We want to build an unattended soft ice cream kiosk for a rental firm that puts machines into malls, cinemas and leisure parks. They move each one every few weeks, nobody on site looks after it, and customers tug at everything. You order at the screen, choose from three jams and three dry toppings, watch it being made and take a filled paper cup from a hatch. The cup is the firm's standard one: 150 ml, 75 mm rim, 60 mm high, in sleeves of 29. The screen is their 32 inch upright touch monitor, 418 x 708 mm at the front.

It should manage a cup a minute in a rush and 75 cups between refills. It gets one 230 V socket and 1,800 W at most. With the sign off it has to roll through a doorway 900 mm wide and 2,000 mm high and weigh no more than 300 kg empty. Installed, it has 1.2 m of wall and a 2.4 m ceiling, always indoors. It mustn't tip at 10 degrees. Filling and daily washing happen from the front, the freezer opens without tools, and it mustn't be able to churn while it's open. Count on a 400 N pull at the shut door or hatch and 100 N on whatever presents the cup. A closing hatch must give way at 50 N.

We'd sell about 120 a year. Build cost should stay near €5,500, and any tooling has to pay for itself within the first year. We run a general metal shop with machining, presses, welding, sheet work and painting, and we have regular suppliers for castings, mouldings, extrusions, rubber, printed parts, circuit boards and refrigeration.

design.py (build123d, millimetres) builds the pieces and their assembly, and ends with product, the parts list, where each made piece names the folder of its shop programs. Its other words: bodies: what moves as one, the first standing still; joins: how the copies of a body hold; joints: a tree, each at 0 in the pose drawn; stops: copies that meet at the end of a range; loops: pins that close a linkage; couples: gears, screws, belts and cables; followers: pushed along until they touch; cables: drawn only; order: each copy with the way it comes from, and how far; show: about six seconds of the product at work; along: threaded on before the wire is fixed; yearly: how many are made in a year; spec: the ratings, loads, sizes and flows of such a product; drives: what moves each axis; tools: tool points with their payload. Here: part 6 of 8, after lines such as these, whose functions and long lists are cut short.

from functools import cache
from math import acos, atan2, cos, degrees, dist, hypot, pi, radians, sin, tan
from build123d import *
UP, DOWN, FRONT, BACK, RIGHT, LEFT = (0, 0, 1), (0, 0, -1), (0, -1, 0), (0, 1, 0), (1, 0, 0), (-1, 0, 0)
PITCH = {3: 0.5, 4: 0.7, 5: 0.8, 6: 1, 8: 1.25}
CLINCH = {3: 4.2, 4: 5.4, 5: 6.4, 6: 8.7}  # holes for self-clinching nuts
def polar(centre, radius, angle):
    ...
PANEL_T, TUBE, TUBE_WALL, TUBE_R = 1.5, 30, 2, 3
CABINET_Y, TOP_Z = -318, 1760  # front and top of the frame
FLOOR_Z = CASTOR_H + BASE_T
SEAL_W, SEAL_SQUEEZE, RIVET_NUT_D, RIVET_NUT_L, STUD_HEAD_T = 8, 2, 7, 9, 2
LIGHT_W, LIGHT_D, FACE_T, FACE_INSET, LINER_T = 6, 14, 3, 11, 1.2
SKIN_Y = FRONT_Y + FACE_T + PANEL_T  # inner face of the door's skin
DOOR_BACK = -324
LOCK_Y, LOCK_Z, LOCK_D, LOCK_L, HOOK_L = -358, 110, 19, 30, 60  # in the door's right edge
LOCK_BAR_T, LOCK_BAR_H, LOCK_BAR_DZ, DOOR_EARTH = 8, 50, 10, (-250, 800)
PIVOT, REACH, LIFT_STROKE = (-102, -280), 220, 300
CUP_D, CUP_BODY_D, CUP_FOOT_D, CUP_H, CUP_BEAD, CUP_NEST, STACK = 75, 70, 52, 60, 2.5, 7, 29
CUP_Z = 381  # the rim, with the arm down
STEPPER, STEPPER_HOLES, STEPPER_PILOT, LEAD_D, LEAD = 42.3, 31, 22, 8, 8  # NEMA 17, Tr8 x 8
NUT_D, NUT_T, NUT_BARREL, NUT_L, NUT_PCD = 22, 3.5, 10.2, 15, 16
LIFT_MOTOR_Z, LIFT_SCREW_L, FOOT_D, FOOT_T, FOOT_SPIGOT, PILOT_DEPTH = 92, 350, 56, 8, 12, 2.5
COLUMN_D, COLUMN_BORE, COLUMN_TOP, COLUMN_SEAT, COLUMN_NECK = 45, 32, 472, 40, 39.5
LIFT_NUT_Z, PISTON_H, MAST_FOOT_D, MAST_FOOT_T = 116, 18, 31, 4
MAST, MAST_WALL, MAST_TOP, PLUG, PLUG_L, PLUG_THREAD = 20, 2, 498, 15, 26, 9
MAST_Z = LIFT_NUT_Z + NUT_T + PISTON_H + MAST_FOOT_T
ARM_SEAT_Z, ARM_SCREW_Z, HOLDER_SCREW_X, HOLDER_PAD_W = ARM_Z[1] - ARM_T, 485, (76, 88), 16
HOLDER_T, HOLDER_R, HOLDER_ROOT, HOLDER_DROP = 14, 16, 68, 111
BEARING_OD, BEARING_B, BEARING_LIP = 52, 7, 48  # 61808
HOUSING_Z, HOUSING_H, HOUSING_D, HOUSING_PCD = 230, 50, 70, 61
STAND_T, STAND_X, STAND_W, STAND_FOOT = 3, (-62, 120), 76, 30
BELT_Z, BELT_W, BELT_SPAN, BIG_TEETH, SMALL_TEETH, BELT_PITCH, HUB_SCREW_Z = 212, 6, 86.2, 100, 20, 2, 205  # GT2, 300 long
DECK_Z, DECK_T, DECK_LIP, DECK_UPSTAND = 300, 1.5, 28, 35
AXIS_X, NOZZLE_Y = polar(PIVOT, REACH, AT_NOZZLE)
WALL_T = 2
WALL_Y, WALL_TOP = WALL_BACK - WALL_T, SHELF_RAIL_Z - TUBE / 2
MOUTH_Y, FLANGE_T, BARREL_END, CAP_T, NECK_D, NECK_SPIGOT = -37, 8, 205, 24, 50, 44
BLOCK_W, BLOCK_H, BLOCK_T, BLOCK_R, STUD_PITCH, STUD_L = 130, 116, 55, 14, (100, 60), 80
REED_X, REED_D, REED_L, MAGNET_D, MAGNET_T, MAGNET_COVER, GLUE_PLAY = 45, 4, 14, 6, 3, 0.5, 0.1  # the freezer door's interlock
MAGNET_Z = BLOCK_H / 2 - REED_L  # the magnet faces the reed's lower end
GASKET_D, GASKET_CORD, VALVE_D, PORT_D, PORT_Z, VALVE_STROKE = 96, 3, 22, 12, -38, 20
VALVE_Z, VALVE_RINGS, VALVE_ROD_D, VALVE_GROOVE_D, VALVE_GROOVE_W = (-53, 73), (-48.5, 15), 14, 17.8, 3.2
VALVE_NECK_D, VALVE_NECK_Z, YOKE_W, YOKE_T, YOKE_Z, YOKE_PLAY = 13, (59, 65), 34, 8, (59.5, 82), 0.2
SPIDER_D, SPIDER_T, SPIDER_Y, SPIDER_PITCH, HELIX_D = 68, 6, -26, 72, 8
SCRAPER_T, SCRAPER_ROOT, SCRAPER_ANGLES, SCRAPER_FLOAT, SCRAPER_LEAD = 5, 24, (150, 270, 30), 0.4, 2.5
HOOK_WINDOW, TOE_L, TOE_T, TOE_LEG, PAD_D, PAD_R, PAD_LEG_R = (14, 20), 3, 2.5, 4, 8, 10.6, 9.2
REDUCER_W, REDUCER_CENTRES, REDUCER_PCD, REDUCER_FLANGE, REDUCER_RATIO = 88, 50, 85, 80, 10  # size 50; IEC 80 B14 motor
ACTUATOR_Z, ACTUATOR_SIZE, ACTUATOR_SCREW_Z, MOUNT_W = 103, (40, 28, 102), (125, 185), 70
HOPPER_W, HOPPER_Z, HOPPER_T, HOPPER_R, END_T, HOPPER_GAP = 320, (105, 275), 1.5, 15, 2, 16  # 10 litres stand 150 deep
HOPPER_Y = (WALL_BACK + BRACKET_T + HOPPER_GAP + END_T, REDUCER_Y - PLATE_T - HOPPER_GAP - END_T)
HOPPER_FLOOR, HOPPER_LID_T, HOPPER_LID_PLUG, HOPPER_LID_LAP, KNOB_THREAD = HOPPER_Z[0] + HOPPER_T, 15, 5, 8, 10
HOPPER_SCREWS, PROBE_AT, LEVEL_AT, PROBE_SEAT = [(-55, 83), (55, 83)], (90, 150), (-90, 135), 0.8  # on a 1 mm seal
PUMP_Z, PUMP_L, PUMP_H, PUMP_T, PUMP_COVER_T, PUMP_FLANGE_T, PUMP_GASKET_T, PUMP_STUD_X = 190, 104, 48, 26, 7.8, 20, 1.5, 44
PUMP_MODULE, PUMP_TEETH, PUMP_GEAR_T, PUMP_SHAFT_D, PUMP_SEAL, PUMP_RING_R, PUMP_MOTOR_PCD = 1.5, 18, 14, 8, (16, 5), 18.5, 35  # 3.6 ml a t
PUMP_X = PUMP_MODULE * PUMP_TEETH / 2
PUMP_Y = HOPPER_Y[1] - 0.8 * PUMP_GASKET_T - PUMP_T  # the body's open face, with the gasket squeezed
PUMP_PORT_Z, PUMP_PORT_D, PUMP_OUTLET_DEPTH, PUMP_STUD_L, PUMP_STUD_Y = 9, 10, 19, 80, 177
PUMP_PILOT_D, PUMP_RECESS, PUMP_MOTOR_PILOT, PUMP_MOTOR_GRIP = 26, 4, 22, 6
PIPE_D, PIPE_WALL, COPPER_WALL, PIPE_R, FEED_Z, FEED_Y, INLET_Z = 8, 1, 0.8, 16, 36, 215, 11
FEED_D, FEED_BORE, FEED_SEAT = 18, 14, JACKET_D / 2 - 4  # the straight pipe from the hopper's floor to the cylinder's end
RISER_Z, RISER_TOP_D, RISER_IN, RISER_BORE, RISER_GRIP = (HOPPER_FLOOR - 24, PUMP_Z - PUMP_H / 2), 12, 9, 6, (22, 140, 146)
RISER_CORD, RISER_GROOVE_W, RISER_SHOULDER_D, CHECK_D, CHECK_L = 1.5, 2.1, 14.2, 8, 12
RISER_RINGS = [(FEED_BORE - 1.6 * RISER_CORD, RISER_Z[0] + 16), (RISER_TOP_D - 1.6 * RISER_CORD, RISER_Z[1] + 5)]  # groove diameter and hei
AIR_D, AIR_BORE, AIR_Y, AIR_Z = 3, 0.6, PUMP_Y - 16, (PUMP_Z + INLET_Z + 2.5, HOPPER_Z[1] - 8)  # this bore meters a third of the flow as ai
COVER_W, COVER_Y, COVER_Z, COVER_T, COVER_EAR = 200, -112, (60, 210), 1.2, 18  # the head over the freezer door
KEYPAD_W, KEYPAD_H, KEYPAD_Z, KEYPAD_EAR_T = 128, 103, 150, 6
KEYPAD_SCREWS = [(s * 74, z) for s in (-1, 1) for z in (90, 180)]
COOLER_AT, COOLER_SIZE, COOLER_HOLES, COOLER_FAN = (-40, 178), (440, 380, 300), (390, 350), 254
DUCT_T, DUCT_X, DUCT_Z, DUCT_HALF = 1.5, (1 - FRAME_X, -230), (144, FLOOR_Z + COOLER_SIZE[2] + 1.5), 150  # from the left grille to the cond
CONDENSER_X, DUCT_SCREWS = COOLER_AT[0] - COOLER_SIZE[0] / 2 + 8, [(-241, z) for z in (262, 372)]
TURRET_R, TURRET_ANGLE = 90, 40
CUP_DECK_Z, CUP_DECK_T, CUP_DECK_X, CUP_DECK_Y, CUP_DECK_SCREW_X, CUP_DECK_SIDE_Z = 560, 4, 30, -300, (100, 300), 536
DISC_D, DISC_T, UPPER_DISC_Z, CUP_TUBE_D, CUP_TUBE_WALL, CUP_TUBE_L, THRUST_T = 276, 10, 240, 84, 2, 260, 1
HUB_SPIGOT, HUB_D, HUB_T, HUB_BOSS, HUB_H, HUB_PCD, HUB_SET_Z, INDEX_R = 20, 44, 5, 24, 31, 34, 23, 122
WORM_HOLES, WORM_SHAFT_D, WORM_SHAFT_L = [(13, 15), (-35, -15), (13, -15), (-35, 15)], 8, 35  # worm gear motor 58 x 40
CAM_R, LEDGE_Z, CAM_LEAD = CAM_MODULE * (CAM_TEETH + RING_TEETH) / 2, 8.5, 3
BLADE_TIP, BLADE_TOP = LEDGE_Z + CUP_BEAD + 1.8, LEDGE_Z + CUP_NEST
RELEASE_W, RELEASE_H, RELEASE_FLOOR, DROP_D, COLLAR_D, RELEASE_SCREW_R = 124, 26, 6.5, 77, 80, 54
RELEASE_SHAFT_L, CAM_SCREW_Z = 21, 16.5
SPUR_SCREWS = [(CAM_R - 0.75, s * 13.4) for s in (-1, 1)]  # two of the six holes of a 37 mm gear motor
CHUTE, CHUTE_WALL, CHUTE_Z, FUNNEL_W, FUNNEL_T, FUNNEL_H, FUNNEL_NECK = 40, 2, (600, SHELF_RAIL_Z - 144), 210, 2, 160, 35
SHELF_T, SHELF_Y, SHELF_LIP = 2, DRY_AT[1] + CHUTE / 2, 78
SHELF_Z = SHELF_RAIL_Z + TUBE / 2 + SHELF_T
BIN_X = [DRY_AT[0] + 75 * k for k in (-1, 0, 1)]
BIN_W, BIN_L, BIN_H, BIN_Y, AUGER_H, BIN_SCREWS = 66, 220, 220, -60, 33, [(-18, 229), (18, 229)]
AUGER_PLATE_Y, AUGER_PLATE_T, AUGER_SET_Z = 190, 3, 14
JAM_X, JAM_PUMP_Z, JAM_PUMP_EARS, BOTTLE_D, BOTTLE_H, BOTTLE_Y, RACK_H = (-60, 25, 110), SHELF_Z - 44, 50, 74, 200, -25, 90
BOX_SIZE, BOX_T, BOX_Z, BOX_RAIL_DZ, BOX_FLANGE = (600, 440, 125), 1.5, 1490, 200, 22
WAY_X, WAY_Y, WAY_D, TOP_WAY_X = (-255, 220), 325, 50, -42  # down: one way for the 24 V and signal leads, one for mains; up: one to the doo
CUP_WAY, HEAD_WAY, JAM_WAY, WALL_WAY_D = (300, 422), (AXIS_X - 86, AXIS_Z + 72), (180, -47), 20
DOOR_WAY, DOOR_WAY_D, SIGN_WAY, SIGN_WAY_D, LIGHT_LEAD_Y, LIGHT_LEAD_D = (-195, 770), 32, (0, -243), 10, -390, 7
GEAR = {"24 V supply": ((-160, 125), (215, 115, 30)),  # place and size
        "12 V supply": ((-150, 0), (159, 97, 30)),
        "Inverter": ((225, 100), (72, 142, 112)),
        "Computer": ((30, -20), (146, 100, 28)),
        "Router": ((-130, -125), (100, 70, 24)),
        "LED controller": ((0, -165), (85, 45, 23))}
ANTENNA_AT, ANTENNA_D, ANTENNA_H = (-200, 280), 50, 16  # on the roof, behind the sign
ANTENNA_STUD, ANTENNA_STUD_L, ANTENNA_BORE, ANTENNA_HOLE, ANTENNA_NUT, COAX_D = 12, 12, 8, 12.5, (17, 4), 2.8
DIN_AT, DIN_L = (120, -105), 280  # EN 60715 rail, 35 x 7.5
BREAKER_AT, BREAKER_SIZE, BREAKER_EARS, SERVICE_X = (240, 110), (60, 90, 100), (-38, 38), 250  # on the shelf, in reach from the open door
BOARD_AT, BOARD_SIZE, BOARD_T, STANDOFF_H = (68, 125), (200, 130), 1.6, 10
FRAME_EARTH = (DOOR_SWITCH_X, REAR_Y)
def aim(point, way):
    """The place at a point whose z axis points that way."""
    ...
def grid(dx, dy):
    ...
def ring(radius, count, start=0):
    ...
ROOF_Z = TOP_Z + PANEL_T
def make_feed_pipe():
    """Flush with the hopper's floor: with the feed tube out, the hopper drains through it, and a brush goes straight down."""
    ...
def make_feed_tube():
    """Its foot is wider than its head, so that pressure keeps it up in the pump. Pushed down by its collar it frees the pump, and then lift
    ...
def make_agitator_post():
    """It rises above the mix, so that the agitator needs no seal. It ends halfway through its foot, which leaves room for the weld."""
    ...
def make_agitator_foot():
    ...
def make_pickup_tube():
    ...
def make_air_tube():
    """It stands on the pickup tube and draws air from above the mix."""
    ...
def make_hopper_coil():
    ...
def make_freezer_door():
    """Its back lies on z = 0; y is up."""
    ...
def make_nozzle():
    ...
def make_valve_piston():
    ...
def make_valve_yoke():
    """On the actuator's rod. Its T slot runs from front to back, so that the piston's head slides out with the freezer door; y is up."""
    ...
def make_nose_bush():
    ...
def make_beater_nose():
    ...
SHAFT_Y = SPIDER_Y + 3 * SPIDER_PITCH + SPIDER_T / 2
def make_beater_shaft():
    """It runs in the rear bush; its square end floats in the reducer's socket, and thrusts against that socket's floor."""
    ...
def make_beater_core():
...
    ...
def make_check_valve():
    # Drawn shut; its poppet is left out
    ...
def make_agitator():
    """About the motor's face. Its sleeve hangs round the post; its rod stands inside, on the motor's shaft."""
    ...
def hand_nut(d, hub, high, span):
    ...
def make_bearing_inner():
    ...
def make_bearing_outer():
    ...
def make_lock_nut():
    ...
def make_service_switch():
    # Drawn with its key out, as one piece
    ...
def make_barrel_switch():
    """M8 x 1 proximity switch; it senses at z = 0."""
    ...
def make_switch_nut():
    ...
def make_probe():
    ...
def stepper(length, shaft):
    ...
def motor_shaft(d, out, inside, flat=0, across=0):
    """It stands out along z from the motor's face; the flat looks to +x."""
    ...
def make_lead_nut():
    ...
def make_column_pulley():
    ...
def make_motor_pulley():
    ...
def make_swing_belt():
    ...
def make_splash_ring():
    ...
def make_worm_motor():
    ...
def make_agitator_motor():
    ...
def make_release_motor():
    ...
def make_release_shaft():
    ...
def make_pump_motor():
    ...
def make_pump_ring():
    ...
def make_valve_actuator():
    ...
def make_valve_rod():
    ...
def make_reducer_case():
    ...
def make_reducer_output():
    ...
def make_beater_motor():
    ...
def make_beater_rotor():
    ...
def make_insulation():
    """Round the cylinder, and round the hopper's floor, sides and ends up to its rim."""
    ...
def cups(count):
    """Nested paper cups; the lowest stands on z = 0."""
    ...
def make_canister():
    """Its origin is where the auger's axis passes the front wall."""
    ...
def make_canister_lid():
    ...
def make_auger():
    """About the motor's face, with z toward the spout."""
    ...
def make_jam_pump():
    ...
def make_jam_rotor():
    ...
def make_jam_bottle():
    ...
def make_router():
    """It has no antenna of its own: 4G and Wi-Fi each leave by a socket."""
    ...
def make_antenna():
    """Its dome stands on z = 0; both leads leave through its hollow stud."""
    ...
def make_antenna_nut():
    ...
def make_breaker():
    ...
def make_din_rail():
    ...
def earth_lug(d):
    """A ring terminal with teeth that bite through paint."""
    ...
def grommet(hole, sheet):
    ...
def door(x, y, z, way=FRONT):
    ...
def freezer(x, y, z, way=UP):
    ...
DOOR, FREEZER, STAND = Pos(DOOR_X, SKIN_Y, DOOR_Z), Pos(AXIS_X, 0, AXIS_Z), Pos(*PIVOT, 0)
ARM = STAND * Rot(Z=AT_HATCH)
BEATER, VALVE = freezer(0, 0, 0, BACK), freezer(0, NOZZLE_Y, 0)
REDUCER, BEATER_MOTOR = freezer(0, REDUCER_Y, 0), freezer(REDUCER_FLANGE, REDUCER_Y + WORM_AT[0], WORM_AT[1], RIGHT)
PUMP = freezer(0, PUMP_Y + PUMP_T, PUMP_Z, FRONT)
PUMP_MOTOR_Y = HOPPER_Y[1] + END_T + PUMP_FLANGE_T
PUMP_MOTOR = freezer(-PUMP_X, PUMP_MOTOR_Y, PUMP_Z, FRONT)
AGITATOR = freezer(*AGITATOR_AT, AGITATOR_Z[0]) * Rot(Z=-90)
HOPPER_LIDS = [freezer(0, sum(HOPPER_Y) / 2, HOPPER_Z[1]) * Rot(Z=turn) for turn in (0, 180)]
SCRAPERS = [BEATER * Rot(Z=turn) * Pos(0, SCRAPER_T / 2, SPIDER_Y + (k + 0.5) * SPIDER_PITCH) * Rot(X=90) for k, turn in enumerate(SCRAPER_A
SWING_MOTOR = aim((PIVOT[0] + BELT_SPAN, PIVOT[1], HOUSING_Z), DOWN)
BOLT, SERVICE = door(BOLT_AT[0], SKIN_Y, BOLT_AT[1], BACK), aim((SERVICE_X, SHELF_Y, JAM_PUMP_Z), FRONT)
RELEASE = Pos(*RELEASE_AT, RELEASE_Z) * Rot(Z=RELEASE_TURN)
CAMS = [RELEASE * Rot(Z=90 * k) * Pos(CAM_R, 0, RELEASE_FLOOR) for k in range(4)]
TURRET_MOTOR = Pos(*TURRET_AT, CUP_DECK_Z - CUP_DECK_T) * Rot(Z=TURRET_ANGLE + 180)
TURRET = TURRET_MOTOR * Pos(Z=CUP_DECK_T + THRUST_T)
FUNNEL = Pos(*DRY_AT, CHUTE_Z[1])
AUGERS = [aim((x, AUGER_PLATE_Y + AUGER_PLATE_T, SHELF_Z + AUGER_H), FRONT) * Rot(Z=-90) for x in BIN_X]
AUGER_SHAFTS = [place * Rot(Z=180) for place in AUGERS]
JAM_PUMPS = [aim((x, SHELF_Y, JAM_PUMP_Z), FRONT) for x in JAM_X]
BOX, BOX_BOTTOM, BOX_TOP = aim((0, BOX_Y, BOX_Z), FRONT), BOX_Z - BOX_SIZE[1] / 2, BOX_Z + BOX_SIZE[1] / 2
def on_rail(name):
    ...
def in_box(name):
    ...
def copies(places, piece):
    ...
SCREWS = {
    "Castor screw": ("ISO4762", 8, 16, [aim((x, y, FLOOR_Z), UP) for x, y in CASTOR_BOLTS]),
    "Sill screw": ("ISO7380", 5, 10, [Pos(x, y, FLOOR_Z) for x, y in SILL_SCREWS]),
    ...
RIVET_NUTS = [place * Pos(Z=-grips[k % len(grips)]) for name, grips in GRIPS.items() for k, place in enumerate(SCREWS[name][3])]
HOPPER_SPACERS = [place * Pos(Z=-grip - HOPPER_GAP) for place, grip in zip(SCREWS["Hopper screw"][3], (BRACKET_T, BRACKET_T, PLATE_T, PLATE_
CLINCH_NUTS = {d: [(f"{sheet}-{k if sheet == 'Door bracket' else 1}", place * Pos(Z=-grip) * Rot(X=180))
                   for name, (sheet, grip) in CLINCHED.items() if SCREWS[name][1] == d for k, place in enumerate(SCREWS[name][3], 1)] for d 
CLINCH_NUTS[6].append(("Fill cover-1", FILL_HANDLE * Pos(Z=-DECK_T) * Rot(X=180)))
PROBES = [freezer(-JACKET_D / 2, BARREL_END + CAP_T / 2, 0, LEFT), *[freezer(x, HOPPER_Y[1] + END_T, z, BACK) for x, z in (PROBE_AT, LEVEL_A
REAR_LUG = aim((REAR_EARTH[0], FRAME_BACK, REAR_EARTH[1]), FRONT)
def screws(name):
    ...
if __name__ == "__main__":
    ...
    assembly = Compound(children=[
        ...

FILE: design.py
        BEATER * Pos(Z=SHAFT_Y) * make_beater_seal(),  # Beater seal-1
        freezer(0, FEED_Y, FEED_SEAT) * make_feed_pipe(),  # Feed pipe-1
        freezer(0, FEED_Y, 0) * make_feed_tube(),  # Feed tube-1
        freezer(0, FEED_Y, RISER_RINGS[0][1]) * o_ring(RISER_RINGS[0][0], RISER_CORD),  # Feed ring-1
        freezer(0, FEED_Y, RISER_RINGS[1][1]) * o_ring(RISER_RINGS[1][0], RISER_CORD),  # Outlet ring-1
        freezer(0, FEED_Y, RISER_Z[0]) * make_check_valve(),  # Check valve-1
        FREEZER * make_insulation(),  # Insulation-1
        *copies([place * Pos(Z=PROBE_SEAT) for place in PROBES], make_probe()),  # Probe
        *copies(PROBES, sleeve(7, 1, 4)),  # Probe seal
        *copies([place * aim((0, 0, -END_T), DOWN) for place in PROBES[1:]], nut(4)),  # Probe nut
        REDUCER * make_reducer_case(),  # Reducer case-1
        REDUCER * make_reducer_output(),  # Reducer output-1
        BEATER_MOTOR * make_beater_motor(),  # Beater motor-1
        BEATER_MOTOR * make_beater_rotor(),  # Beater rotor-1
        BEATER * Pos(Z=SHAFT_Y) * make_beater_shaft(),  # Beater shaft-1
        BEATER * Pos(Z=SPIDER_Y) * make_beater_core(),  # Beater core-1
        *copies([BEATER * Pos(Z=SPIDER_Y + k * SPIDER_PITCH) for k in range(4)], make_beater_spider()),  # Beater spider
        *copies([BEATER * Pos(Z=SPIDER_Y) * Rot(Z=turn) for turn in (0, 180)], make_beater_helix()),  # Beater helix
        *copies(SCRAPERS, make_scraper()),  # Scraper
        *copies([place * Pos(X=PAD_R) for place in SCRAPERS], sleeve(PAD_D, SCRAPER_T)),  # Scraper pad
        freezer(0, SPIDER_Y - SPIDER_T / 2, 0, FRONT) * make_beater_nose(),  # Beater nose-1
        freezer(0, MOUTH_Y, 0, FRONT) * make_freezer_door(),  # Freezer door-1
        freezer(0, MOUTH_Y, 0, FRONT) * make_nose_bush(),  # Nose bush-1
        freezer(REED_X, MOUTH_Y - MAGNET_COVER, MAGNET_Z, FRONT) * sleeve(MAGNET_D, MAGNET_T),  # Interlock magnet-1
        freezer(REED_X, MOUTH_Y + FLANGE_T / 2, MAGNET_Z) * sleeve(REED_D, REED_L),  # Interlock switch-1
        freezer(0, MOUTH_Y - 0.4 * GASKET_CORD, 0, FRONT) * o_ring(GASKET_D, GASKET_CORD),  # Door gasket-1
        *copies([freezer(x, MOUTH_Y + FLANGE_T - STUD_L, z, BACK) for x, z in grid(*STUD_PITCH)], sleeve(8, STUD_L)),  # Freezer stud
        *copies([freezer(x, MOUTH_Y - BLOCK_T, z, FRONT) * Rot(Z=35 if x * z > 0 else -35) for x, z in grid(*STUD_PITCH)], hand_nut(8, 17, 20, 36)),  # Hand nut
        VALVE * Pos(Z=-BLOCK_H / 2) * make_nozzle(),  # Nozzle-1
        VALVE * make_valve_piston(),  # Valve piston-1
        *copies([VALVE * Pos(Z=z) for z in VALVE_RINGS], o_ring(VALVE_GROOVE_D, 2.5)),  # Valve ring
        VALVE * Pos(Z=ACTUATOR_Z) * make_valve_actuator(),  # Valve actuator-1
        VALVE * Pos(Z=YOKE_Z[1]) * make_valve_rod(),  # Valve rod-1
        freezer(0, NOZZLE_Y, 0, FRONT) * make_valve_yoke(),  # Valve yoke-1
        FREEZER * make_hopper(),  # Hopper-1
        freezer(0, HOPPER_Y[0], 0, FRONT) * make_hopper_front(),  # Hopper front-1
        freezer(0, HOPPER_Y[1] + END_T, 0, FRONT) * make_hopper_back(),  # Hopper back-1
        FREEZER * make_hopper_coil(),  # Hopper coil-1
        *copies(HOPPER_SPACERS, sleeve(12, HOPPER_GAP, 5.3)),  # Hopper spacer
        *copies(HOPPER_LIDS, make_hopper_lid()),  # Hopper lid
        AGITATOR * make_agitator_post(),  # Agitator post-1
        AGITATOR * make_agitator_foot(),  # Agitator foot-1
        AGITATOR * make_agitator_motor(),  # Agitator motor-1
        AGITATOR * motor_shaft(WORM_SHAFT_D, WORM_SHAFT_L, 27, 30, 7),  # Agitator shaft-1
        AGITATOR * make_agitator(),  # Agitator-1
        PUMP * Pos(Z=-PUMP_GASKET_T) * make_pump_gasket(),  # Pump gasket-1
        PUMP * make_pump_body(),  # Pump body-1

        PUMP * aim((-PUMP_X, 0, PUMP_RECESS + PUMP_SEAL[1]), DOWN) * lip_seal(PUMP_SHAFT_D, *PUMP_SEAL),  # Pump seal-1
        PUMP * Pos(PUMP_X, 0, 0) * sleeve(PUMP_SHAFT_D, PUMP_T),  # Idler pin-1
        PUMP * Pos(-PUMP_X, 0, PUMP_T - PUMP_GEAR_T - 0.05) * make_pump_gear(),  # Pump gear-1
        PUMP * Pos(PUMP_X, 0, PUMP_T - PUMP_GEAR_T - 0.05) * Rot(Z=180 / PUMP_TEETH) * make_pump_idler(),  # Pump idler-1
        PUMP * Pos(Z=PUMP_T - 1.8) * make_pump_ring(),  # Pump ring-1
        PUMP * Pos(Z=PUMP_T) * make_pump_cover(),  # Pump cover-1
        FREEZER * make_pickup_tube(),  # Pickup tube-1
        freezer(0, AIR_Y, AIR_Z[0]) * make_air_tube(),  # Air tube-1
        PUMP * Pos(0, -PUMP_PORT_Z, PUMP_T + PUMP_COVER_T) * make_relief_valve(),  # Relief valve-1
        *copies([freezer(s * PUMP_STUD_X, PUMP_STUD_Y, PUMP_Z, BACK) for s in (-1, 1)], sleeve(6, PUMP_STUD_L)),  # Pump stud
        *copies([freezer(s * PUMP_STUD_X, PUMP_MOTOR_Y, PUMP_Z, BACK) for s in (-1, 1)], nut(6)),  # Flange nut
        *copies([PUMP * Pos(s * PUMP_STUD_X, 0, PUMP_T + PUMP_COVER_T) * Rot(Z=90) for s in (-1, 1)], hand_nut(6, 12, 14, 26)),  # Pump nut
        freezer(0, PUMP_MOTOR_Y, PUMP_Z, FRONT) * make_pump_flange(),  # Pump flange-1
        PUMP_MOTOR * make_pump_motor(),  # Pump motor-1
        PUMP_MOTOR * motor_shaft(PUMP_SHAFT_D, PUMP_MOTOR_Y - PUMP_Y - 0.5, 22.4, PUMP_GEAR_T, 7),  # Pump shaft-1

        STAND * Pos(Z=FLOOR_Z) * make_arm_stand(),  # Arm stand-1
        STAND * Pos(Z=HOUSING_Z) * make_bearing_housing(),  # Bearing housing-1
        *copies([STAND * Pos(Z=HOUSING_Z + z) for z in (0, HOUSING_H - BEARING_B)], make_bearing_outer()),  # Bearing outer ring
        *copies([STAND * Pos(Z=HOUSING_Z + z) for z in (0, HOUSING_H - BEARING_B)], make_bearing_inner()),  # Bearing inner ring
        STAND * Pos(Z=HOUSING_Z + BEARING_B) * make_bearing_spacer(),  # Bearing spacer-1
        SWING_MOTOR * Rot(Z=180) * stepper(40, 5),  # Swing motor-1
        SWING_MOTOR * motor_shaft(5, 24, 32, 21, 4.5),  # Swing shaft-1
        aim((PIVOT[0] + BELT_SPAN, PIVOT[1], BELT_Z + BELT_W + 1), DOWN) * make_motor_pulley(),  # Motor pulley-1
        STAND * Pos(Z=BELT_Z) * make_column_pulley(),  # Column pulley-1
        STAND * Pos(Z=BELT_Z + 0.5) * make_swing_belt(),  # Swing belt-1
        ARM * make_column(),  # Column-1
        ARM * Pos(Z=LIFT_MOTOR_Z) * make_column_foot(),  # Column foot-1
        ARM * Pos(Z=COLUMN_TOP) * make_column_head(),  # Column head-1
        STAND * Pos(Z=DECK_Z + DECK_T - 0.5) * make_splash_ring(),  # Splash ring-1
        ARM * Pos(Z=LIFT_MOTOR_Z) * Rot(Z=-90) * stepper(48, LEAD_D),  # Lift motor-1
        ARM * Pos(Z=LIFT_MOTOR_Z) * motor_shaft(LEAD_D, LIFT_SCREW_L, 40),  # Lift screw-1
        ARM * Pos(Z=LIFT_NUT_Z) * Rot(Z=45) * make_lead_nut(),  # Lift nut-1
        ARM * Pos(Z=LIFT_NUT_Z + NUT_T) * make_mast_piston(),  # Mast piston-1
        ARM * Pos(Z=MAST_Z) * make_mast_foot(),  # Mast foot-1
        ARM * Pos(Z=MAST_Z) * make_mast(),  # Mast-1
        ARM * Pos(Z=ARM_SEAT_Z) * make_mast_plug(),  # Mast plug-1
        ARM * make_arm(),  # Arm-1
        ARM * make_cup_holder(),  # Cup holder-1
        *copies([ARM * aim((x, 0, MAST_TOP - HOLDER_T), DOWN) for x in HOLDER_SCREW_X], make_holder_nut()),  # Holder nut
        ARM * Pos(REACH, 0, CUP_Z - CUP_H) * cups(1),  # Cup-1
        *copies([STAND * aim((-35, 0, HUB_SCREW_Z), LEFT), ARM * aim((COLUMN_BORE / 2 + 0.3, 0, LIFT_HOME_Z), RIGHT)], make_barrel_switch()),  # Home switch
        *copies([STAND * aim((STAND_X[0] + STAND_T, 0, HUB_SCREW_Z), RIGHT), ARM * aim((COLUMN_NECK / 2, 0, LIFT_HOME_Z), RIGHT), aim((*INDEX_AT, CUP_DECK_Z - CUP_DECK_T), DOWN)], make_switch_nut()),  # Switch nut

        Pos(Z=CUP_DECK_Z) * make_cup_deck(),  # Cup deck-1
        aim((*INDEX_AT, CUP_DECK_Z - 0.2), DOWN) * make_barrel_switch(),  # Index switch-1
        TURRET_MOTOR * make_worm_motor(),  # Turret motor-1
        TURRET_MOTOR * motor_shaft(WORM_SHAFT_D, WORM_SHAFT_L, 27, 30, 7),  # Turret shaft-1
        TURRET * Pos(Z=-THRUST_T) * sleeve(26, THRUST_T, WORM_SHAFT_D + 0.4),  # Thrust washer-1
        TURRET * make_turret_hub(),  # Turret hub-1
        *copies([TURRET * Pos(Z=z) for z in (0, UPPER_DISC_Z)], make_turret_disc()),  # Turret disc
        *copies([TURRET * Pos(x, y) for x, y in ring(TURRET_R, 4)], make_cup_tube()),  # Cup tube
        *copies([TURRET * Pos(x, y) for x, y in ring(INDEX_R, 4, 45)], sleeve(6, 3)),  # Index magnet
        *copies([TURRET * Pos(x, y, -THRUST_T) for x, y in ring(TURRET_R, 4)[1:]], cups(STACK)),  # Cup stack
        RELEASE * Rot(Z=-45) * make_release_housing(),  # Release housing-1
        RELEASE * Pos(Z=RELEASE_FLOOR) * make_ring_gear(),  # Ring gear-1
        CAMS[0] * make_drive_cam(),  # Drive cam-1
        *copies(CAMS[1:], make_release_cam()),  # Release cam
        *copies([place * Pos(Z=-RELEASE_FLOOR) for place in CAMS[1:]], make_cam_pin()),  # Cam pin
        RELEASE * Pos(CAM_R, 0) * make_release_motor(),  # Release motor-1
        RELEASE * Pos(CAM_R, 0) * make_release_shaft(),  # Release shaft-1
        RELEASE * Pos(Z=RELEASE_FLOOR + BLADE_TOP + CUP_BEAD + 0.2 - CUP_H) * cups(1),  # Next cup-1

        Pos(Z=SHELF_Z) * make_shelf(),  # Shelf-1
        FUNNEL * aim((0, CHUTE / 2, 0), FRONT) * make_funnel_plate(),  # Funnel plate-1
        FUNNEL * aim((0, FUNNEL_T - CHUTE / 2, 0), FRONT) * make_funnel_front(),  # Funnel front-1
        *copies([FUNNEL * Rot(Z=turn) for turn in (0, 180)], make_funnel_side()),  # Funnel side
        FUNNEL * make_chute(),  # Chute-1
        *copies([Pos(x, BIN_Y, SHELF_Z + AUGER_H) for x in BIN_X], make_canister()),  # Canister
        *copies([Pos(x, BIN_Y, SHELF_Z + AUGER_H + BIN_H) for x in BIN_X], make_canister_lid()),  # Canister lid
        *copies(AUGER_SHAFTS, make_auger()),  # Auger
        Pos(0, AUGER_PLATE_Y, SHELF_Z) * make_auger_plate(),  # Auger plate-1
        *copies(AUGERS, make_worm_motor()),  # Auger motor
        *copies(AUGER_SHAFTS, motor_shaft(WORM_SHAFT_D, WORM_SHAFT_L, 27, 30, 7)),  # Auger shaft
        *copies(JAM_PUMPS, make_jam_pump()),  # Jam pump
        *copies(JAM_PUMPS, make_jam_rotor()),  # Jam rotor
        Pos(0, BOTTLE_Y, SHELF_Z) * make_bottle_rack(),  # Bottle rack-1
        *copies([Pos(x, BOTTLE_Y, SHELF_Z) for x in JAM_X], make_jam_bottle()),  # Jam bottle

        BOX * make_electrical_box(),  # Electrical box-1
        BOX * make_box_lid(),  # Box lid-1
        in_box("24 V supply"),  # Motor supply-1
        in_box("12 V supply"),  # Screen supply-1
        in_box("Inverter"),  # Inverter-1
        in_box("Computer"),  # Computer-1
        in_box("LED controller"),  # LED controller-1
        BOX * Pos(*GEAR["Router"][0], BOX_T) * make_router(),  # Router-1
        Pos(*ANTENNA_AT, ROOF_Z) * make_antenna(),  # Antenna-1
        aim((*ANTENNA_AT, TOP_Z), DOWN) * make_antenna_nut(),  # Antenna nut-1
        BOX * Pos(*DIN_AT, BOX_T) * make_din_rail(),  # DIN rail-1
        *copies([BOX * Pos(*EARTH_AT, BOX_T), REAR_LUG, door(DOOR_EARTH[0], SKIN_Y, DOOR_EARTH[1], BACK)], earth_lug(4)),  # Earth lug
        *copies([BOX * aim((*EARTH_AT, 0), DOWN), REAR_LUG * Pos(Z=1)], nut(4)),  # Earth nut
        Pos(*FRAME_EARTH, SHELF_Z) * Rot(Z=180) * earth_lug(5),  # Frame lug-1
        Pos(*BREAKER_AT, SHELF_Z) * make_breaker(),  # Breaker-1
        SERVICE * make_service_switch(),  # Service switch-1
        SERVICE * Pos(Z=-SHELF_T) * make_lock_nut(),  # Service nut-1
        on_rail("Valve relays"),  # Valve relays-1
        on_rail("Fuse block"),  # Fuse block-1
        on_rail("Compressor relay"),  # Compressor relay-1
        on_rail("Motion contactor"),  # Motion contactor-1
        on_rail("Terminals"),  # Terminals-1
        *copies([BOX * Pos(x, y) for x, y in BOARD_SCREWS], sleeve(4.2, STANDOFF_H, 3)),  # Standoff
        BOX * Pos(*BOARD_AT, STANDOFF_H) * make_motion_board(),  # Motion board-1
        *copies([*[Pos(x, WAY_Y, BOX_BOTTOM) for x in WAY_X], aim((TOP_WAY_X, WAY_Y, BOX_TOP), DOWN)], grommet(WAY_D, BOX_T)),  # Box grommet
        *copies([*[aim((x, WALL_Y, z), BACK) for x, z in (CUP_WAY, HEAD_WAY)], aim((*JAM_WAY, SHELF_Z), DOWN)], grommet(WALL_WAY_D, WALL_T)),  # Small grommet
        door(DOOR_WAY[0], DOOR_BACK, DOOR_WAY[1]) * grommet(DOOR_WAY_D, LINER_T),  # Door grommet-1
        aim((*SIGN_WAY, ROOF_Z), DOWN) * grommet(SIGN_WAY_D, PANEL_T),  # Roof grommet-1
        *copies([aim((x, WAY_Y, SHELF_Z), DOWN) for x in WAY_X], grommet(WAY_D, SHELF_T)),  # Shelf grommet

        *screws("Castor screw"),  # Castor screw
        *screws("Sill screw"),  # Sill screw
        *screws("Cooler screw"),  # Cooler screw
        *screws("Solenoid screw"),  # Solenoid screw
        *screws("Side screw"),  # Side screw
        *screws("Rear screw"),  # Rear screw
        *screws("Roof screw"),  # Roof screw
        *screws("Post screw"),  # Post screw
        *screws("Inlet screw"),  # Inlet screw
        *screws("Sign foot screw"),  # Sign foot screw
        *screws("Tie screw"),  # Tie screw
        *screws("Sign screw"),  # Sign screw
        *screws("Switch screw"),  # Switch screw
        *screws("Liner screw"),  # Liner screw
        *screws("Shutter screw"),  # Shutter screw
        *screws("Hatch nut screw"),  # Hatch nut screw
        *screws("Hatch motor screw"),  # Hatch motor screw
        *screws("Rod screw"),  # Rod screw
        *screws("Wall screw"),  # Wall screw
        *screws("Floor screw"),  # Floor screw
        *screws("Collar screw"),  # Collar screw
        *copies(SCREWS["Fill cover screw"][3], make_thumb_screw()),  # Fill cover screw
        *screws("Head screw"),  # Head screw
        *screws("Spout screw"),  # Spout screw
        *screws("Keypad screw"),  # Keypad screw
        *screws("Guide screw"),  # Guide screw
        *screws("Sensor screw"),  # Sensor screw
        *screws("Plate screw"),  # Plate screw
        *screws("Reducer screw"),  # Reducer screw
        *screws("Bracket screw"),  # Bracket screw
        *screws("Hopper screw"),  # Hopper screw
        *screws("Pump motor screw"),  # Pump motor screw
        *screws("Pan screw"),  # Pan screw
        *screws("Duct screw"),  # Duct screw
        *screws("Agitator screw"),  # Agitator screw
        *screws("Nozzle screw"),  # Nozzle screw
        *screws("Actuator screw"),  # Actuator screw
        *screws("Stand screw"),  # Stand screw
        *screws("Housing screw"),  # Housing screw
        *screws("Swing motor screw"),  # Swing motor screw
        *screws("Pulley screw"),  # Pulley screw
        *screws("Pinion screw"),  # Pinion screw
        *screws("Lift motor screw"),  # Lift motor screw
        *screws("Foot screw"),  # Foot screw
        *screws("Bush screw"),  # Bush screw
        *screws("Lift nut screw"),  # Lift nut screw
        *screws("Arm screw"),  # Arm screw
        *screws("Seat screw"),  # Seat screw
        *screws("Holder screw"),  # Holder screw
        *screws("Cup deck screw"),  # Cup deck screw
        *screws("Turret motor screw"),  # Turret motor screw
        *screws("Hub screw"),  # Hub screw
        *screws("Hub set screw"),  # Hub set screw
        *screws("Release screw"),  # Release screw
        *screws("Release motor screw"),  # Release motor screw
        *screws("Cam screw"),  # Cam screw
        *screws("Auger set screw"),  # Auger set screw
        *screws("Shelf screw"),  # Shelf screw
        *screws("Funnel screw"),  # Funnel screw
        *screws("Canister screw"),  # Canister screw
        *screws("Auger motor screw"),  # Auger motor screw
        *screws("Auger plate screw"),  # Auger plate screw
        *screws("Rack screw"),  # Rack screw
        *screws("Jam pump screw"),  # Jam pump screw
        *screws("Box screw"),  # Box screw
        *screws("Unit screw"),  # Unit screw
        *screws("Rail screw"),  # Rail screw
        *screws("Earth screw"),  # Earth screw
        *screws("Frame earth screw"),  # Frame earth screw
        *screws("Board screw"),  # Board screw
        *screws("Breaker screw"),  # Breaker screw
        *copies(SCREWS["Lid screw"][3], make_thumb_screw()),  # Lid screw
    ])


# ---------------------------------------------------------------- The product's lists
def n(name, *numbers):
    """Copies by number; n("Pin", 4) is Pin-1 to Pin-4, and n("Pin", 3, 4) is Pin-3 to Pin-4. Without numbers: all of that screw, or the one copy."""
    first, last = (1, *numbers)[-2:] if numbers else (1, len(SCREWS[name][3]) if name in SCREWS else 1)
    return [f"{name}-{k}" for k in range(first, last + 1)]


def all_of(*names):
    return [copy for name in names for copy in (n(*name) if isinstance(name, tuple) else [name] if name[-1].isdigit() or name[0] == "@" else n(name))]


def made(material, finish, *names):
    return {name: {"folder": name.lower().replace(" ", "_"), "material": material, "finish": finish} for name in names}


def bought(what, **parts):
    """The parts of one unit: Name=(material, finish, grams[, threads])."""
    return {name.replace("_", " "): {"bought": what, "material": p[0], "finish": p[1], "grams": p[2], **({"threads": p[3]} if len(p) > 3 else {})} for name, p in parts.items()}


def thread(d, start, end, male=False, pitch=None):
    return {"male": male, "d": d, "pitch": pitch or PITCH[d], "from": list(start), "to": list(end)}


def tapped(d, points, depth):
    return [thread(d, (x, y, 0), (x, y, depth)) for x, y in points]


STEEL, SHEET, STAINLESS, ALUMINIUM, ACETAL = "mild steel S235", "steel DC01", "stainless steel 304", "aluminium 6061-T6", "acetal (POM)"
WHITE, GREY, BLACK, INOX = "#f4f4f8 paint", "#b9bcc2 paint", "black plastic", "stainless steel"
STEPPER_THREADS, WORM_THREADS = tapped(3, grid(STEPPER_HOLES, STEPPER_HOLES), -4.5), tapped(4, WORM_HOLES, -7)
SWITCH_THREAD = [thread(8, (0, 0, 0), (0, 0, 28), True, 1)]
DUCT_THREADS = [thread(4, *[(x - COOLER_AT[0], s * y, z - FLOOR_Z) for y in (DUCT_HALF, DUCT_HALF - 9)]) for s in (-1, 1) for x, z in DUCT_SCREWS]

PIECES = {
    **made(STEEL, GREY, "Base plate", "Side rail", "Post", "Door post", "Cross rail", "Freezer rail", "Short rail", "Lock bar", "Sill", "Motor well", "Freezer plate", "Arm stand", "Stay post"),
    **made(STEEL, WHITE, "Sign bracket", "Wall tie", "Lock plate", "Stay plate"),
    **made(SHEET, GREY, "Air duct", "Duct floor"),
    **made(SHEET, WHITE, "Side panel", "Rear panel", "Roof", "Door skin", "Hinge rim", "Lock rim", "Door bracket", "Door liner"),
    **made(SHEET, "#d3ecfc paint", "Fascia", "Fascia rim"),
    **made(SHEET, "zinc steel", "Hatch frame", "Auger plate"),
    **made("galvanised steel DX51D", "zinc steel", "Electrical box", "Box lid"),
    **made("acrylic", "#dde6fd plastic", "Door face"),
    **made("acrylic", "#c4c8f6 plastic", "Shutter"),
    **made("acrylic", "#4fae14 clear", "Window"),
    **made("acrylic", "#faf8fa plastic", "Sign board"),
    **made("acrylic", "#d5eca4 plastic", "Sign panel"),
    **made("acrylic", "#14b4e6 plastic", "Sign curl", "Sign stem", "Sign tick", "Sign centre", "Sign drip", "Sign trees", "Sign heart", "Sign swoosh"),
    **made("acrylic", "clear", "Cup tube"),
    **made("PC", "clear", "Freezer door"),
    **made("acrylic", BLACK, "Turret disc"),
    **made(STAINLESS, INOX, "Chamber wall", "Fill cover", "Chamber floor", "Drip tray", "Drip grille", "Head cover", "Head top", "Spout bracket", "Hatch rod",
           "Cylinder bracket", "Actuator mount", "Barrel", "Flow spiral", "Jacket", "Cylinder flange", "Cylinder end", "Feed pipe", "Beater shaft", "Beater spider",
           "Beater helix", "Beater nose", "Hopper", "Hopper front", "Hopper back", "Pump body", "Pump cover", "Pickup tube", "Mast foot", "Mast", "Arm",
           "Cup deck", "Shelf", "Funnel plate", "Funnel side", "Chute", "Bottle rack", "Funnel front", "Floor collar", "Tray end", "Beater core", "Air tube", "Mast plug",
           "Door stay", "Booth wall", "Booth floor", "Booth top", "Condensate pan", "Pan end", "Pan drain", "Agitator post", "Agitator foot", "Valve yoke"),
    **made("copper", "copper", "Suction line", "Liquid line", "Cylinder feed", "Hopper feed", "Hopper return", "Hopper coil", "Jacket inlet", "Jacket outlet"),
    **made(ALUMINIUM, "aluminium", "Bearing housing", "Bearing spacer", "Column", "Column foot", "Turret hub"),
    **made(ACETAL, "white plastic", "Shutter guide", "Short guide", "Shutter carrier", "Scraper", "Nose bush", "Nozzle", "Valve piston", "Column head", "Mast piston", "Ring gear",
           "Rear bush", "Feed tube", "Pump flange", "Hopper lid", "Hose guide"),
    **made(ACETAL, "#6b5546 plastic", "Pump gear", "Pump idler"),
    **made(ACETAL, BLACK, "Release housing"),
    **made("PA12", "white plastic", "Cup holder", "Release cam", "Drive cam"),
    **made("silicone", "#3b6fd0 plastic", "Pump gasket"),
    **made("FR4", "green", "Motion board"),
    **{name: {"bought": f"{standard} M{d}x{length}", "finish": INOX} for name, (standard, d, length, _) in SCREWS.items() if standard != "DIN464"},
    **{name: bought("knurled thumb screw M4 x 8, with collar, head 16 x 9.5", Screw=(STAINLESS, INOX, 8.4, [thread(4, (0, 0, 0), (0, 0, -8), True)]))["Screw"] for name in ("Fill cover screw", "Lid screw")},
    **bought("mushroom knob 32 with stainless stud M6 x 10", Knob=("PP", "#3b6fd0 plastic", 14, [thread(6, (0, 0, 0), (0, 0, -KNOB_THREAD), True)])),
    **bought("shoulder screw 8 x 5, M6 x 11, hardened, zinc plated", Stay_screw=("alloy steel 42CrMo4", "zinc steel", 10, [thread(6, (0, 0, 0), (0, 0, -11), True)])),
    **bought("nylon spacer sleeve 5.3 x 12 x 16", Hopper_spacer=("PA6", "white plastic", 1.7)),
    **{f"M{d} clinch nut": {"bought": f"CLINCH M{d}"} for d in CLINCH},
    **{name: {"bought": f"ISO4032 M{d}", "finish": INOX} for name, d in (("Castor nut", 8), ("Post nut", 5), ("Door nut", 4), ("Earth nut", 4),
                                                                         ("Cooler nut", 8), ("Spout nut", 6), ("Probe nut", 4), ("Stay nut", 6), ("Flange nut", 6))},
    "Holder nut": {"bought": "ISO10511 M4", "finish": INOX},
    **bought("stud M6 x 80, stainless A2, threaded at both ends", Pump_stud=(STAINLESS, INOX, 17, [thread(6, (0, 0, 0), (0, 0, 20), True), thread(6, (0, 0, PUMP_STUD_L - 12), (0, 0, PUMP_STUD_L), True)])),
    "Idler pin": {"bought": f"ISO2338 {PUMP_SHAFT_D}x{PUMP_T}", "finish": INOX},
    **bought("knurled pin 6 x 24, stainless", Cam_pin=(STAINLESS, INOX, 5.4)),
    **bought("sealing washer 4 x 7 x 1, food grade FKM", Probe_seal=("rubber FKM", "black rubber", 0.05)),
    "Standoff": {"bought": f"STANDOFF M3x{STANDOFF_H}"},
    "Index magnet": {"bought": "MAGNET 6x3"},
    "Interlock magnet": {"bought": f"MAGNET {MAGNET_D}x{MAGNET_T}"},
    **bought("stud M8 x 80, stainless A2, threaded at both ends", Freezer_stud=(STAINLESS, INOX, 31, [thread(8, (0, 0, 0), (0, 0, 20), True), thread(8, (0, 0, STUD_L - 8), (0, 0, STUD_L), True)])),
    **bought("projection weld screw M5 x 40", Fascia_stud=(STEEL, "steel", 7, [thread(5, (0, 0, 3), (0, 0, 40), True)])),
    **bought("self-clinching flush stud M4 x 10, knurled head", Short_stud=(STEEL, "zinc steel", 1, [thread(4, (0, 0, 1), (0, 0, 10 - PANEL_T), True)])),
    **bought("self-clinching flush stud M4 x 18, knurled head", Long_stud=(STEEL, "zinc steel", 1.7, [thread(4, (0, 0, 1), (0, 0, 18 - PANEL_T), True)])),
    **bought("rubber buffer sleeve 8 x 14 x 12", Hatch_buffer=("rubber NBR", "black rubber", 1.5)),
    **bought("knurled rivet nut M5 with flush head", Rivet_nut=(STEEL, "zinc steel", 1.4, tapped(5, [(0, 0)], -RIVET_NUT_L))),
    **bought("spacer sleeve 5.3 x 12 x 28", Post_spacer=(STEEL, "zinc steel", 20)),
    **bought("spacer sleeve 5.3 x 12 x 26", Stud_spacer=(STEEL, "zinc steel", 18.5)),
    **bought("wing hand nut M8, stainless", Hand_nut=(STAINLESS, "dark steel", 32, tapped(8, [(0, 0)], 20))),
    **bought("wing hand nut M6, stainless", Pump_nut=(STAINLESS, INOX, 12, tapped(6, [(0, 0)], 14))),
    **bought("swivel castor with brake, 80 x 30 nylon, plate 100 x 85, 120 kg", Castor_plate=("zinc steel", "black paint", 295), Castor_fork=("zinc steel", "black paint", 306),
             Castor_wheel=("PA6", BLACK, 101), Castor_pedal=("zinc steel", "black paint", 51)),
    **bought("weld-on lift-off hinge 16 x 100, 90 kg a pair", Hinge_pin=(STEEL, GREY, 95), Hinge_sleeve=(STEEL, WHITE, 60)),
    **bought("cam lock 19 x 30, 16 across the flats, with hook cam, quarter turn", Lock_barrel=("zinc", "chrome", 29, [thread(LOCK_D, (0, 0, 0), (0, 0, -LOCK_L), True, 1)]),
             Lock_nut=(STEEL, "zinc steel", 3, [thread(LOCK_D, (0, 0, 0), (0, 0, -3), False, 1)]), Lock_plug=("zinc", "chrome", 28), Lock_hook=(STEEL, "zinc steel", 16)),
    **bought("self-adhesive soft PU foam seal 8 x 8, and 8 x 6 on the fascia", Door_seal=("foam", "black rubber", 25)),
    **bought("door interlock switch 24 V 3 A, plunger", Door_switch=("PA6", BLACK, 20)),
    **bought("key switch 19 x 30, two poles, 24 V 3 A, key trapped while on", Service_switch=("zinc", "chrome", 45, [thread(LOCK_D, (0, 0, 0), (0, 0, -LOCK_L), True, 1)])),
    **bought("panel nut M19 x 1", Service_nut=(STEEL, "zinc steel", 3, [thread(LOCK_D, (0, 0, 0), (0, 0, -3), False, 1)])),
    **bought("sealed limit switch 24 V 1 A, sprung plunger", Shutter_switch=("PA6", BLACK, 6), Switch_plunger=(ACETAL, "white plastic", 0.1)),
    **bought("solenoid bolt 24 V 0.3 A, stroke 8, sprung out, holds 500 N", Bolt_case=(STEEL, "zinc steel", 85), Bolt_tongue=(STAINLESS, INOX, 10)),
    **bought("mains inlet IEC 60320 C20, 250 V 16 A", Mains_inlet=("PA6 V0", BLACK, 25)),
    **bought("32 inch open-frame touch monitor 12 V 45 W", Screen_case=(STEEL, "#1c1c1e paint", 6800), Screen_glass=("glass", "#eeeaf4 plastic", 2700)),
    **bought("LED neon flex 6 x 14, RGB, 12 V 40 W, silicone", Edge_light=("silicone", "#e9e25c plastic", 480)),
    **bought("LED bar 600 mm, 12 V 9 W", Sign_light=("PC", "white plastic", 110)),
    **bought("photoelectric sensor, diffuse, 24 V 0.5 W", Photo_sensor=("ABS", BLACK, 8)),
    **bought("photoelectric sensor, diffuse, side view, 24 V 0.5 W", Hatch_sensor=("ABS", BLACK, 8)),
    **bought("inductive proximity switch M8 x 1, 24 V 0.2 W", Home_switch=(STAINLESS, INOX, 12, SWITCH_THREAD)),
    **bought("Hall switch M8 x 1, 24 V 0.2 W", Index_switch=(STAINLESS, INOX, 12, SWITCH_THREAD)),
    **bought("sealed cylindrical reed switch 4 x 14, normally open, 24 V 0.5 A", Interlock_switch=("PA6", BLACK, 1)),
    **bought("thin lock nut M8 x 1", Switch_nut=(STAINLESS, INOX, 3, [thread(8, (0, 0, 0), (0, 0, 4), False, 1)])),
    **bought("NTC temperature and wetness probe M4, stainless", Probe=(STAINLESS, INOX, 3, [thread(4, (0, 0, 0), (0, 0, -8), True)])),
    **bought("freezer controller with display, ten keys, door input, interlock loop and RS232 port, 24 V 5 W, on four M3 inserts",
             Keypad=("ABS", BLACK, 210, [thread(3, *[(x, z - KEYPAD_Z, -COVER_T - deep) for deep in (0, KEYPAD_EAR_T)]) for x, z in KEYPAD_SCREWS])),
    **bought("lead screw stepper motor 17 x 34, Tr8 x 8, 250 long, 24 V 1.3 A", Hatch_motor=(STEEL, "black paint", 240, STEPPER_THREADS), Hatch_screw=(STAINLESS, INOX, 85), Hatch_nut=("brass C360", "brass", 14)),
    **bought("lead screw stepper motor 17 x 48, Tr8 x 8, 350 long, 24 V 2 A", Lift_motor=(STEEL, "black paint", 364, STEPPER_THREADS), Lift_screw=(STAINLESS, INOX, 118), Lift_nut=("brass C360", "brass", 14)),
    **bought("NEMA stepper motor 17, 42 x 40, D shaft 5, 0.42 N m, 24 V 1.7 A", Swing_motor=(STEEL, "black paint", 270, STEPPER_THREADS), Swing_shaft=(STEEL, "steel", 9)),
    **bought("GT2 pinion pulley with one set screw, 20 teeth for a 6 mm belt, bore 5", Motor_pulley=(ALUMINIUM, "aluminium", 6, [thread(3, (8, 0, -4.5), (2.5, 0, -4.5))])),
    **bought("timing pulley GT2, 100 teeth, 6 mm belt, bored 40", Column_pulley=(ALUMINIUM, "aluminium", 90, [thread(4, (*polar((0, 0), 27, a), HUB_SCREW_Z - BELT_Z), (*polar((0, 0), 20, a), HUB_SCREW_Z - BELT_Z)) for a in (90, 180)])),
    **bought("timing belt GT2, 6 wide, 300 long", Swing_belt=("rubber", "black rubber", 3)),
    **bought("thin section bearing 40 x 52 x 7, radial, C3, 3.4 kN", Bearing_outer_ring=("bearing steel 100Cr6", "steel", 19), Bearing_inner_ring=("bearing steel 100Cr6", "steel", 14)),
    **bought("V-ring seal 45", Splash_ring=("rubber NBR", "black rubber", 6)),
    **bought("paper cup 75 x 60, 150 ml", Cup=("card", "#f4f1e8 plastic", 4)),
    **bought("last paper cup 75 x 60 of a sleeve", Next_cup=("card", "#f4f1e8 plastic", 4)),
    **bought("sleeve of 29 paper cups 75 x 60", Cup_stack=("card", "#f4f1e8 plastic", 116)),
    **bought("worm gear motor 24 V 6 rpm, 3.5 N m, 0.6 A, 58 x 40, shaft 8 x 35", Turret_motor=("zinc", "zinc steel", 390, WORM_THREADS), Turret_shaft=(STEEL, "steel", 24)),
    **bought("worm gear motor 24 V 60 rpm, 1 N m, 0.6 A, 58 x 40, shaft 8 x 35", Auger_motor=("zinc", "zinc steel", 390, WORM_THREADS), Auger_shaft=(STEEL, "steel", 24)),
    **bought("worm gear motor 24 V 60 rpm, 1 N m, 0.6 A, 58 x 40 with through holes, shaft 8 x 35", Agitator_motor=("zinc", "zinc steel", 390), Agitator_shaft=(STEEL, "steel", 24)),
    **bought("slip-on hopper agitator paddle 100 for a post of 20, food grade", Agitator=("PP", "white plastic", 65)),
    **bought("gear motor 37 mm, 24 V, 35 rpm, 0.7 N m, 0.4 A, encoder with one pulse a turn", Release_motor=(STEEL, "zinc steel", 175, tapped(3, [(x - CAM_R, y) for x, y in SPUR_SCREWS], -6)), Release_shaft=(STEEL, "steel", 7, [thread(3, (0, 0, RELEASE_SHAFT_L), (0, 0, RELEASE_SHAFT_L - 8))])),
    **bought("planetary gear motor 42 mm, 24 V, 300 rpm, 1 N m, 2.2 A", Pump_motor=(STEEL, "zinc steel", 630, tapped(4, ring(PUMP_MOTOR_PCD / 2, 4, 45), -8)), Pump_shaft=(STAINLESS, INOX, 18)),
    **bought("PTFE thrust washer 8.4 x 26 x 1", Thrust_washer=("PTFE", "white plastic", 1)),
    **bought("electric linear actuator 24 V 1 A, 300 N, 15 mm/s, stroke 20, with end switches", Valve_actuator=(ALUMINIUM, "black paint", 380), Valve_rod=(STAINLESS, INOX, 60, [thread(5, (0, 0, 0), (0, 0, -8), True)])),
    **bought("worm reducer size 50, 10:1, output with a 17 square socket, with IEC 80 B14 motor 0.75 kW 1400 rpm 230 V",
             Reducer_case=("aluminium A380", "#3f6fa8 paint", 2300, [thread(8, (x, 0, z), (x, 14, z)) for x, z in ring(REDUCER_PCD / 2, 4, 45)]),
             Reducer_output=("phosphor bronze", "bronze", 1000), Beater_motor=("aluminium A380", "#1f5f6b paint", 6700), Beater_rotor=(STEEL, "steel", 3000)),
    **bought("slip-on bell seal for a 25 beater shaft, food grade silicone, 3 bar", Beater_seal=("silicone", "white plastic", 9)),
    **bought("silicone cord 8, 40 Shore A, 5 long", Scraper_pad=("silicone", "#3b6fd0 plastic", 0.3)),
    **bought("sanitary relief valve M8, set to 1.5 bar, 2 l/min", Relief_valve=(STAINLESS, INOX, 22, [thread(8, (0, 0, 0), (0, 0, -7), True)])),
    **bought("cartridge check valve 8 x 12, food grade, opens at 0.05 bar", Check_valve=(ACETAL, "white plastic", 0.6)),
    **bought("O-ring 11.5 x 1.5, silicone", Feed_ring=("silicone", "#d9531e plastic", 0.1)),
    **bought("O-ring 9.5 x 1.5, silicone", Outlet_ring=("silicone", "#d9531e plastic", 0.1)),
    **bought("shaft seal 8 x 16 x 5, food grade FKM", Pump_seal=("rubber FKM", "black rubber", 1)),
    **bought("O-ring 96 x 3, silicone", Door_gasket=("silicone", "#d9531e plastic", 2.6)),
    **bought("O-ring 17.5 x 2.5, silicone", Valve_ring=("silicone", BLACK, 0.4)),
    **bought("O-ring 52 x 2, silicone", Pump_ring=("silicone", "white plastic", 0.6)),
    **bought("polyurethane foam, two-part, poured in a jig", Insulation=("foam", "#ecdfae plastic", 330)),

    **{name: {"bought": f"slit pipe insulation {size}, closed cell, {length} long", "material": "foam", "finish": "black rubber", "grams": grams} for name, size, length, grams in (
        ("Suction lagging", "10 x 9", 560, 18), ("Cylinder lagging", "6 x 6", 720, 10), ("Hopper lagging", "6 x 6", 700, 10), ("Return lagging", "6 x 6", 240, 4))},
    **bought("evaporator pressure regulator, brazed, R290, set to 3.4 bar", Pressure_regulator=("brass CW617N", "brass", 150)),
    **bought("air-cooled condensing unit with brazing stubs, R290, 230 V 620 W, cools 1050 W at -10 C", Condenser=(STEEL, "zinc steel", 10350, DUCT_THREADS), Condenser_fan=(ALUMINIUM, "aluminium", 152),
             Compressor=(STEEL, "black paint", 13000), Liquid_stub=("copper", "copper", 330), Suction_stub=("copper", "copper", 168)),
    **bought("twin refrigerant solenoid valve with expansion orifices, 230 V 2 x 7 W", Solenoid_block=("brass CW617N", "brass", 480)),
    **bought("vending canister 3 litres with wire auger", Canister=("PP", "#e8ecee plastic", 330), Canister_lid=("PP", "#3b6fd0 plastic", 35), Auger=(STAINLESS, INOX, 75, [thread(4, (8, 0, AUGER_SET_Z), (3.1, 0, AUGER_SET_Z))])),
    **bought("peristaltic pump with gear motor 24 V 0.5 A, 150 rpm, 0.3 N m, three rollers", Jam_pump=("PC", "#4a86c8 plastic", 190), Jam_rotor=(ACETAL, "white plastic", 12)),
    **bought("syrup bottle 0.7 litre with cap", Jam_bottle=("PP", "#f0e6e6 plastic", 45)),
    **bought("hose nozzle M6 for 4 mm bore, stainless", Jam_spout=(STAINLESS, INOX, 4, [thread(6, (0, 0, 0), (0, 0, -10), True)])),
    **{name: {"bought": what, "material": ALUMINIUM, "finish": finish, "grams": grams} for name, what, finish, grams in (
        ("Motor supply", "power supply on two mounting ears, 24 V 350 W, 14.6 A, case 215 x 115 x 30", "aluminium", 760),
        ("Screen supply", "power supply on two mounting ears, 12 V 150 W, 12.5 A, case 159 x 97 x 30", "aluminium", 480),
        ("Inverter", "frequency inverter 230 V 0.75 kW", "dark grey plastic", 950),
        ("Computer", "Android vending computer 12 V 12 W with RS232, MDB and DEX", "black paint", 380),
        ("Router", "4G and Wi-Fi router 12 V 5 W", "black paint", 210),
        ("LED controller", "RGB LED strip controller with colour programs, on two mounting ears, 12 V 6 A", "black paint", 70))},
    **bought("outside puck antenna for 4G and Wi-Fi, 50 x 16, stud M12 x 1, two RG174 leads of 1 m with SMA plugs",
             Antenna=("ASA", "white plastic", 60, [thread(ANTENNA_STUD, (0, 0, 0), (0, 0, -ANTENNA_STUD_L), True, 1)])),
    **bought("panel nut M12 x 1", Antenna_nut=(STEEL, "zinc steel", 4, [thread(ANTENNA_STUD, (0, 0, 0), (0, 0, ANTENNA_NUT[1]), False, 1)])),
    **bought("toothed earth lug M4 for 2.5 mm2", Earth_lug=("brass C260", "brass", 2)),
    **bought("toothed earth lug M5 for 2.5 mm2", Frame_lug=("brass C260", "brass", 2)),
    "DIN rail": {"bought": "DIN rail 35 x 7.5, 280 long", "material": STEEL, "finish": "zinc steel", "grams": 95},
    **bought("earth-leakage circuit breaker 230 V 16 A 30 mA in an IP55 case", Breaker=("PA6 V0", "white plastic", 380)),
    **bought("twin relay module 230 V with a 1 A fuse, coils 24 V, 4 kV apart, clips on a DIN rail", Valve_relays=("PA6 V0", "light grey plastic", 90)),
    **bought("fuse block for 12 V, four ways: 5 A, 4 A, 2 A and 1 A, clips on a DIN rail", Fuse_block=("PA6 V0", "light grey plastic", 60)),
    **bought("two-pole contactor 230 V 25 A, coil 24 V, clips on a DIN rail", Compressor_relay=("PA6 V0", "light grey plastic", 200), Motion_contactor=("PA6 V0", "light grey plastic", 200)),
    **bought("terminal block 8 x 4 mm2 with a 2 A fuse terminal, clips on a DIN rail", Terminals=("PA6 V0", "#3b6fd0 plastic", 80)),
    **bought("rubber grommet for a 50 hole in 1.5 sheet", Box_grommet=("rubber EPDM", "black rubber", 4)),
    **bought("rubber grommet for a 50 hole in 2 sheet", Shelf_grommet=("rubber EPDM", "black rubber", 4)),
    **bought("rubber grommet for a 20 hole in 2 sheet", Small_grommet=("rubber EPDM", "black rubber", 1.2)),
    **bought("rubber grommet for a 32 hole in 1.2 sheet", Door_grommet=("rubber EPDM", "black rubber", 2)),
    **bought("rubber grommet for a 10 hole in 1.5 sheet", Roof_grommet=("rubber EPDM", "black rubber", 0.5)),
}
for cup in ("Cup", "Next cup", "Cup stack"):
    PIECES[cup]["prop"] = True

CLINCH_JOINS = [[sheet, f"M{d} clinch nut-{k}", "press"] for d, nuts in CLINCH_NUTS.items() for k, (sheet, _) in enumerate(nuts, 1)]
HOPPER_NUT_NAMES = n("Rivet nut", len(RIVET_NUTS) + 1, len(RIVET_NUTS + HOPPER_SPACERS))
SIGN_FIGURES = all_of("Sign panel", "Sign curl", "Sign stem", "Sign tick", "Sign centre", "Sign drip", "Sign trees", "Sign heart", "Sign swoosh")
LAGGED = {"Suction lagging": "Suction line", "Cylinder lagging": "Cylinder feed", "Hopper lagging": "Hopper feed", "Return lagging": "Hopper return"}
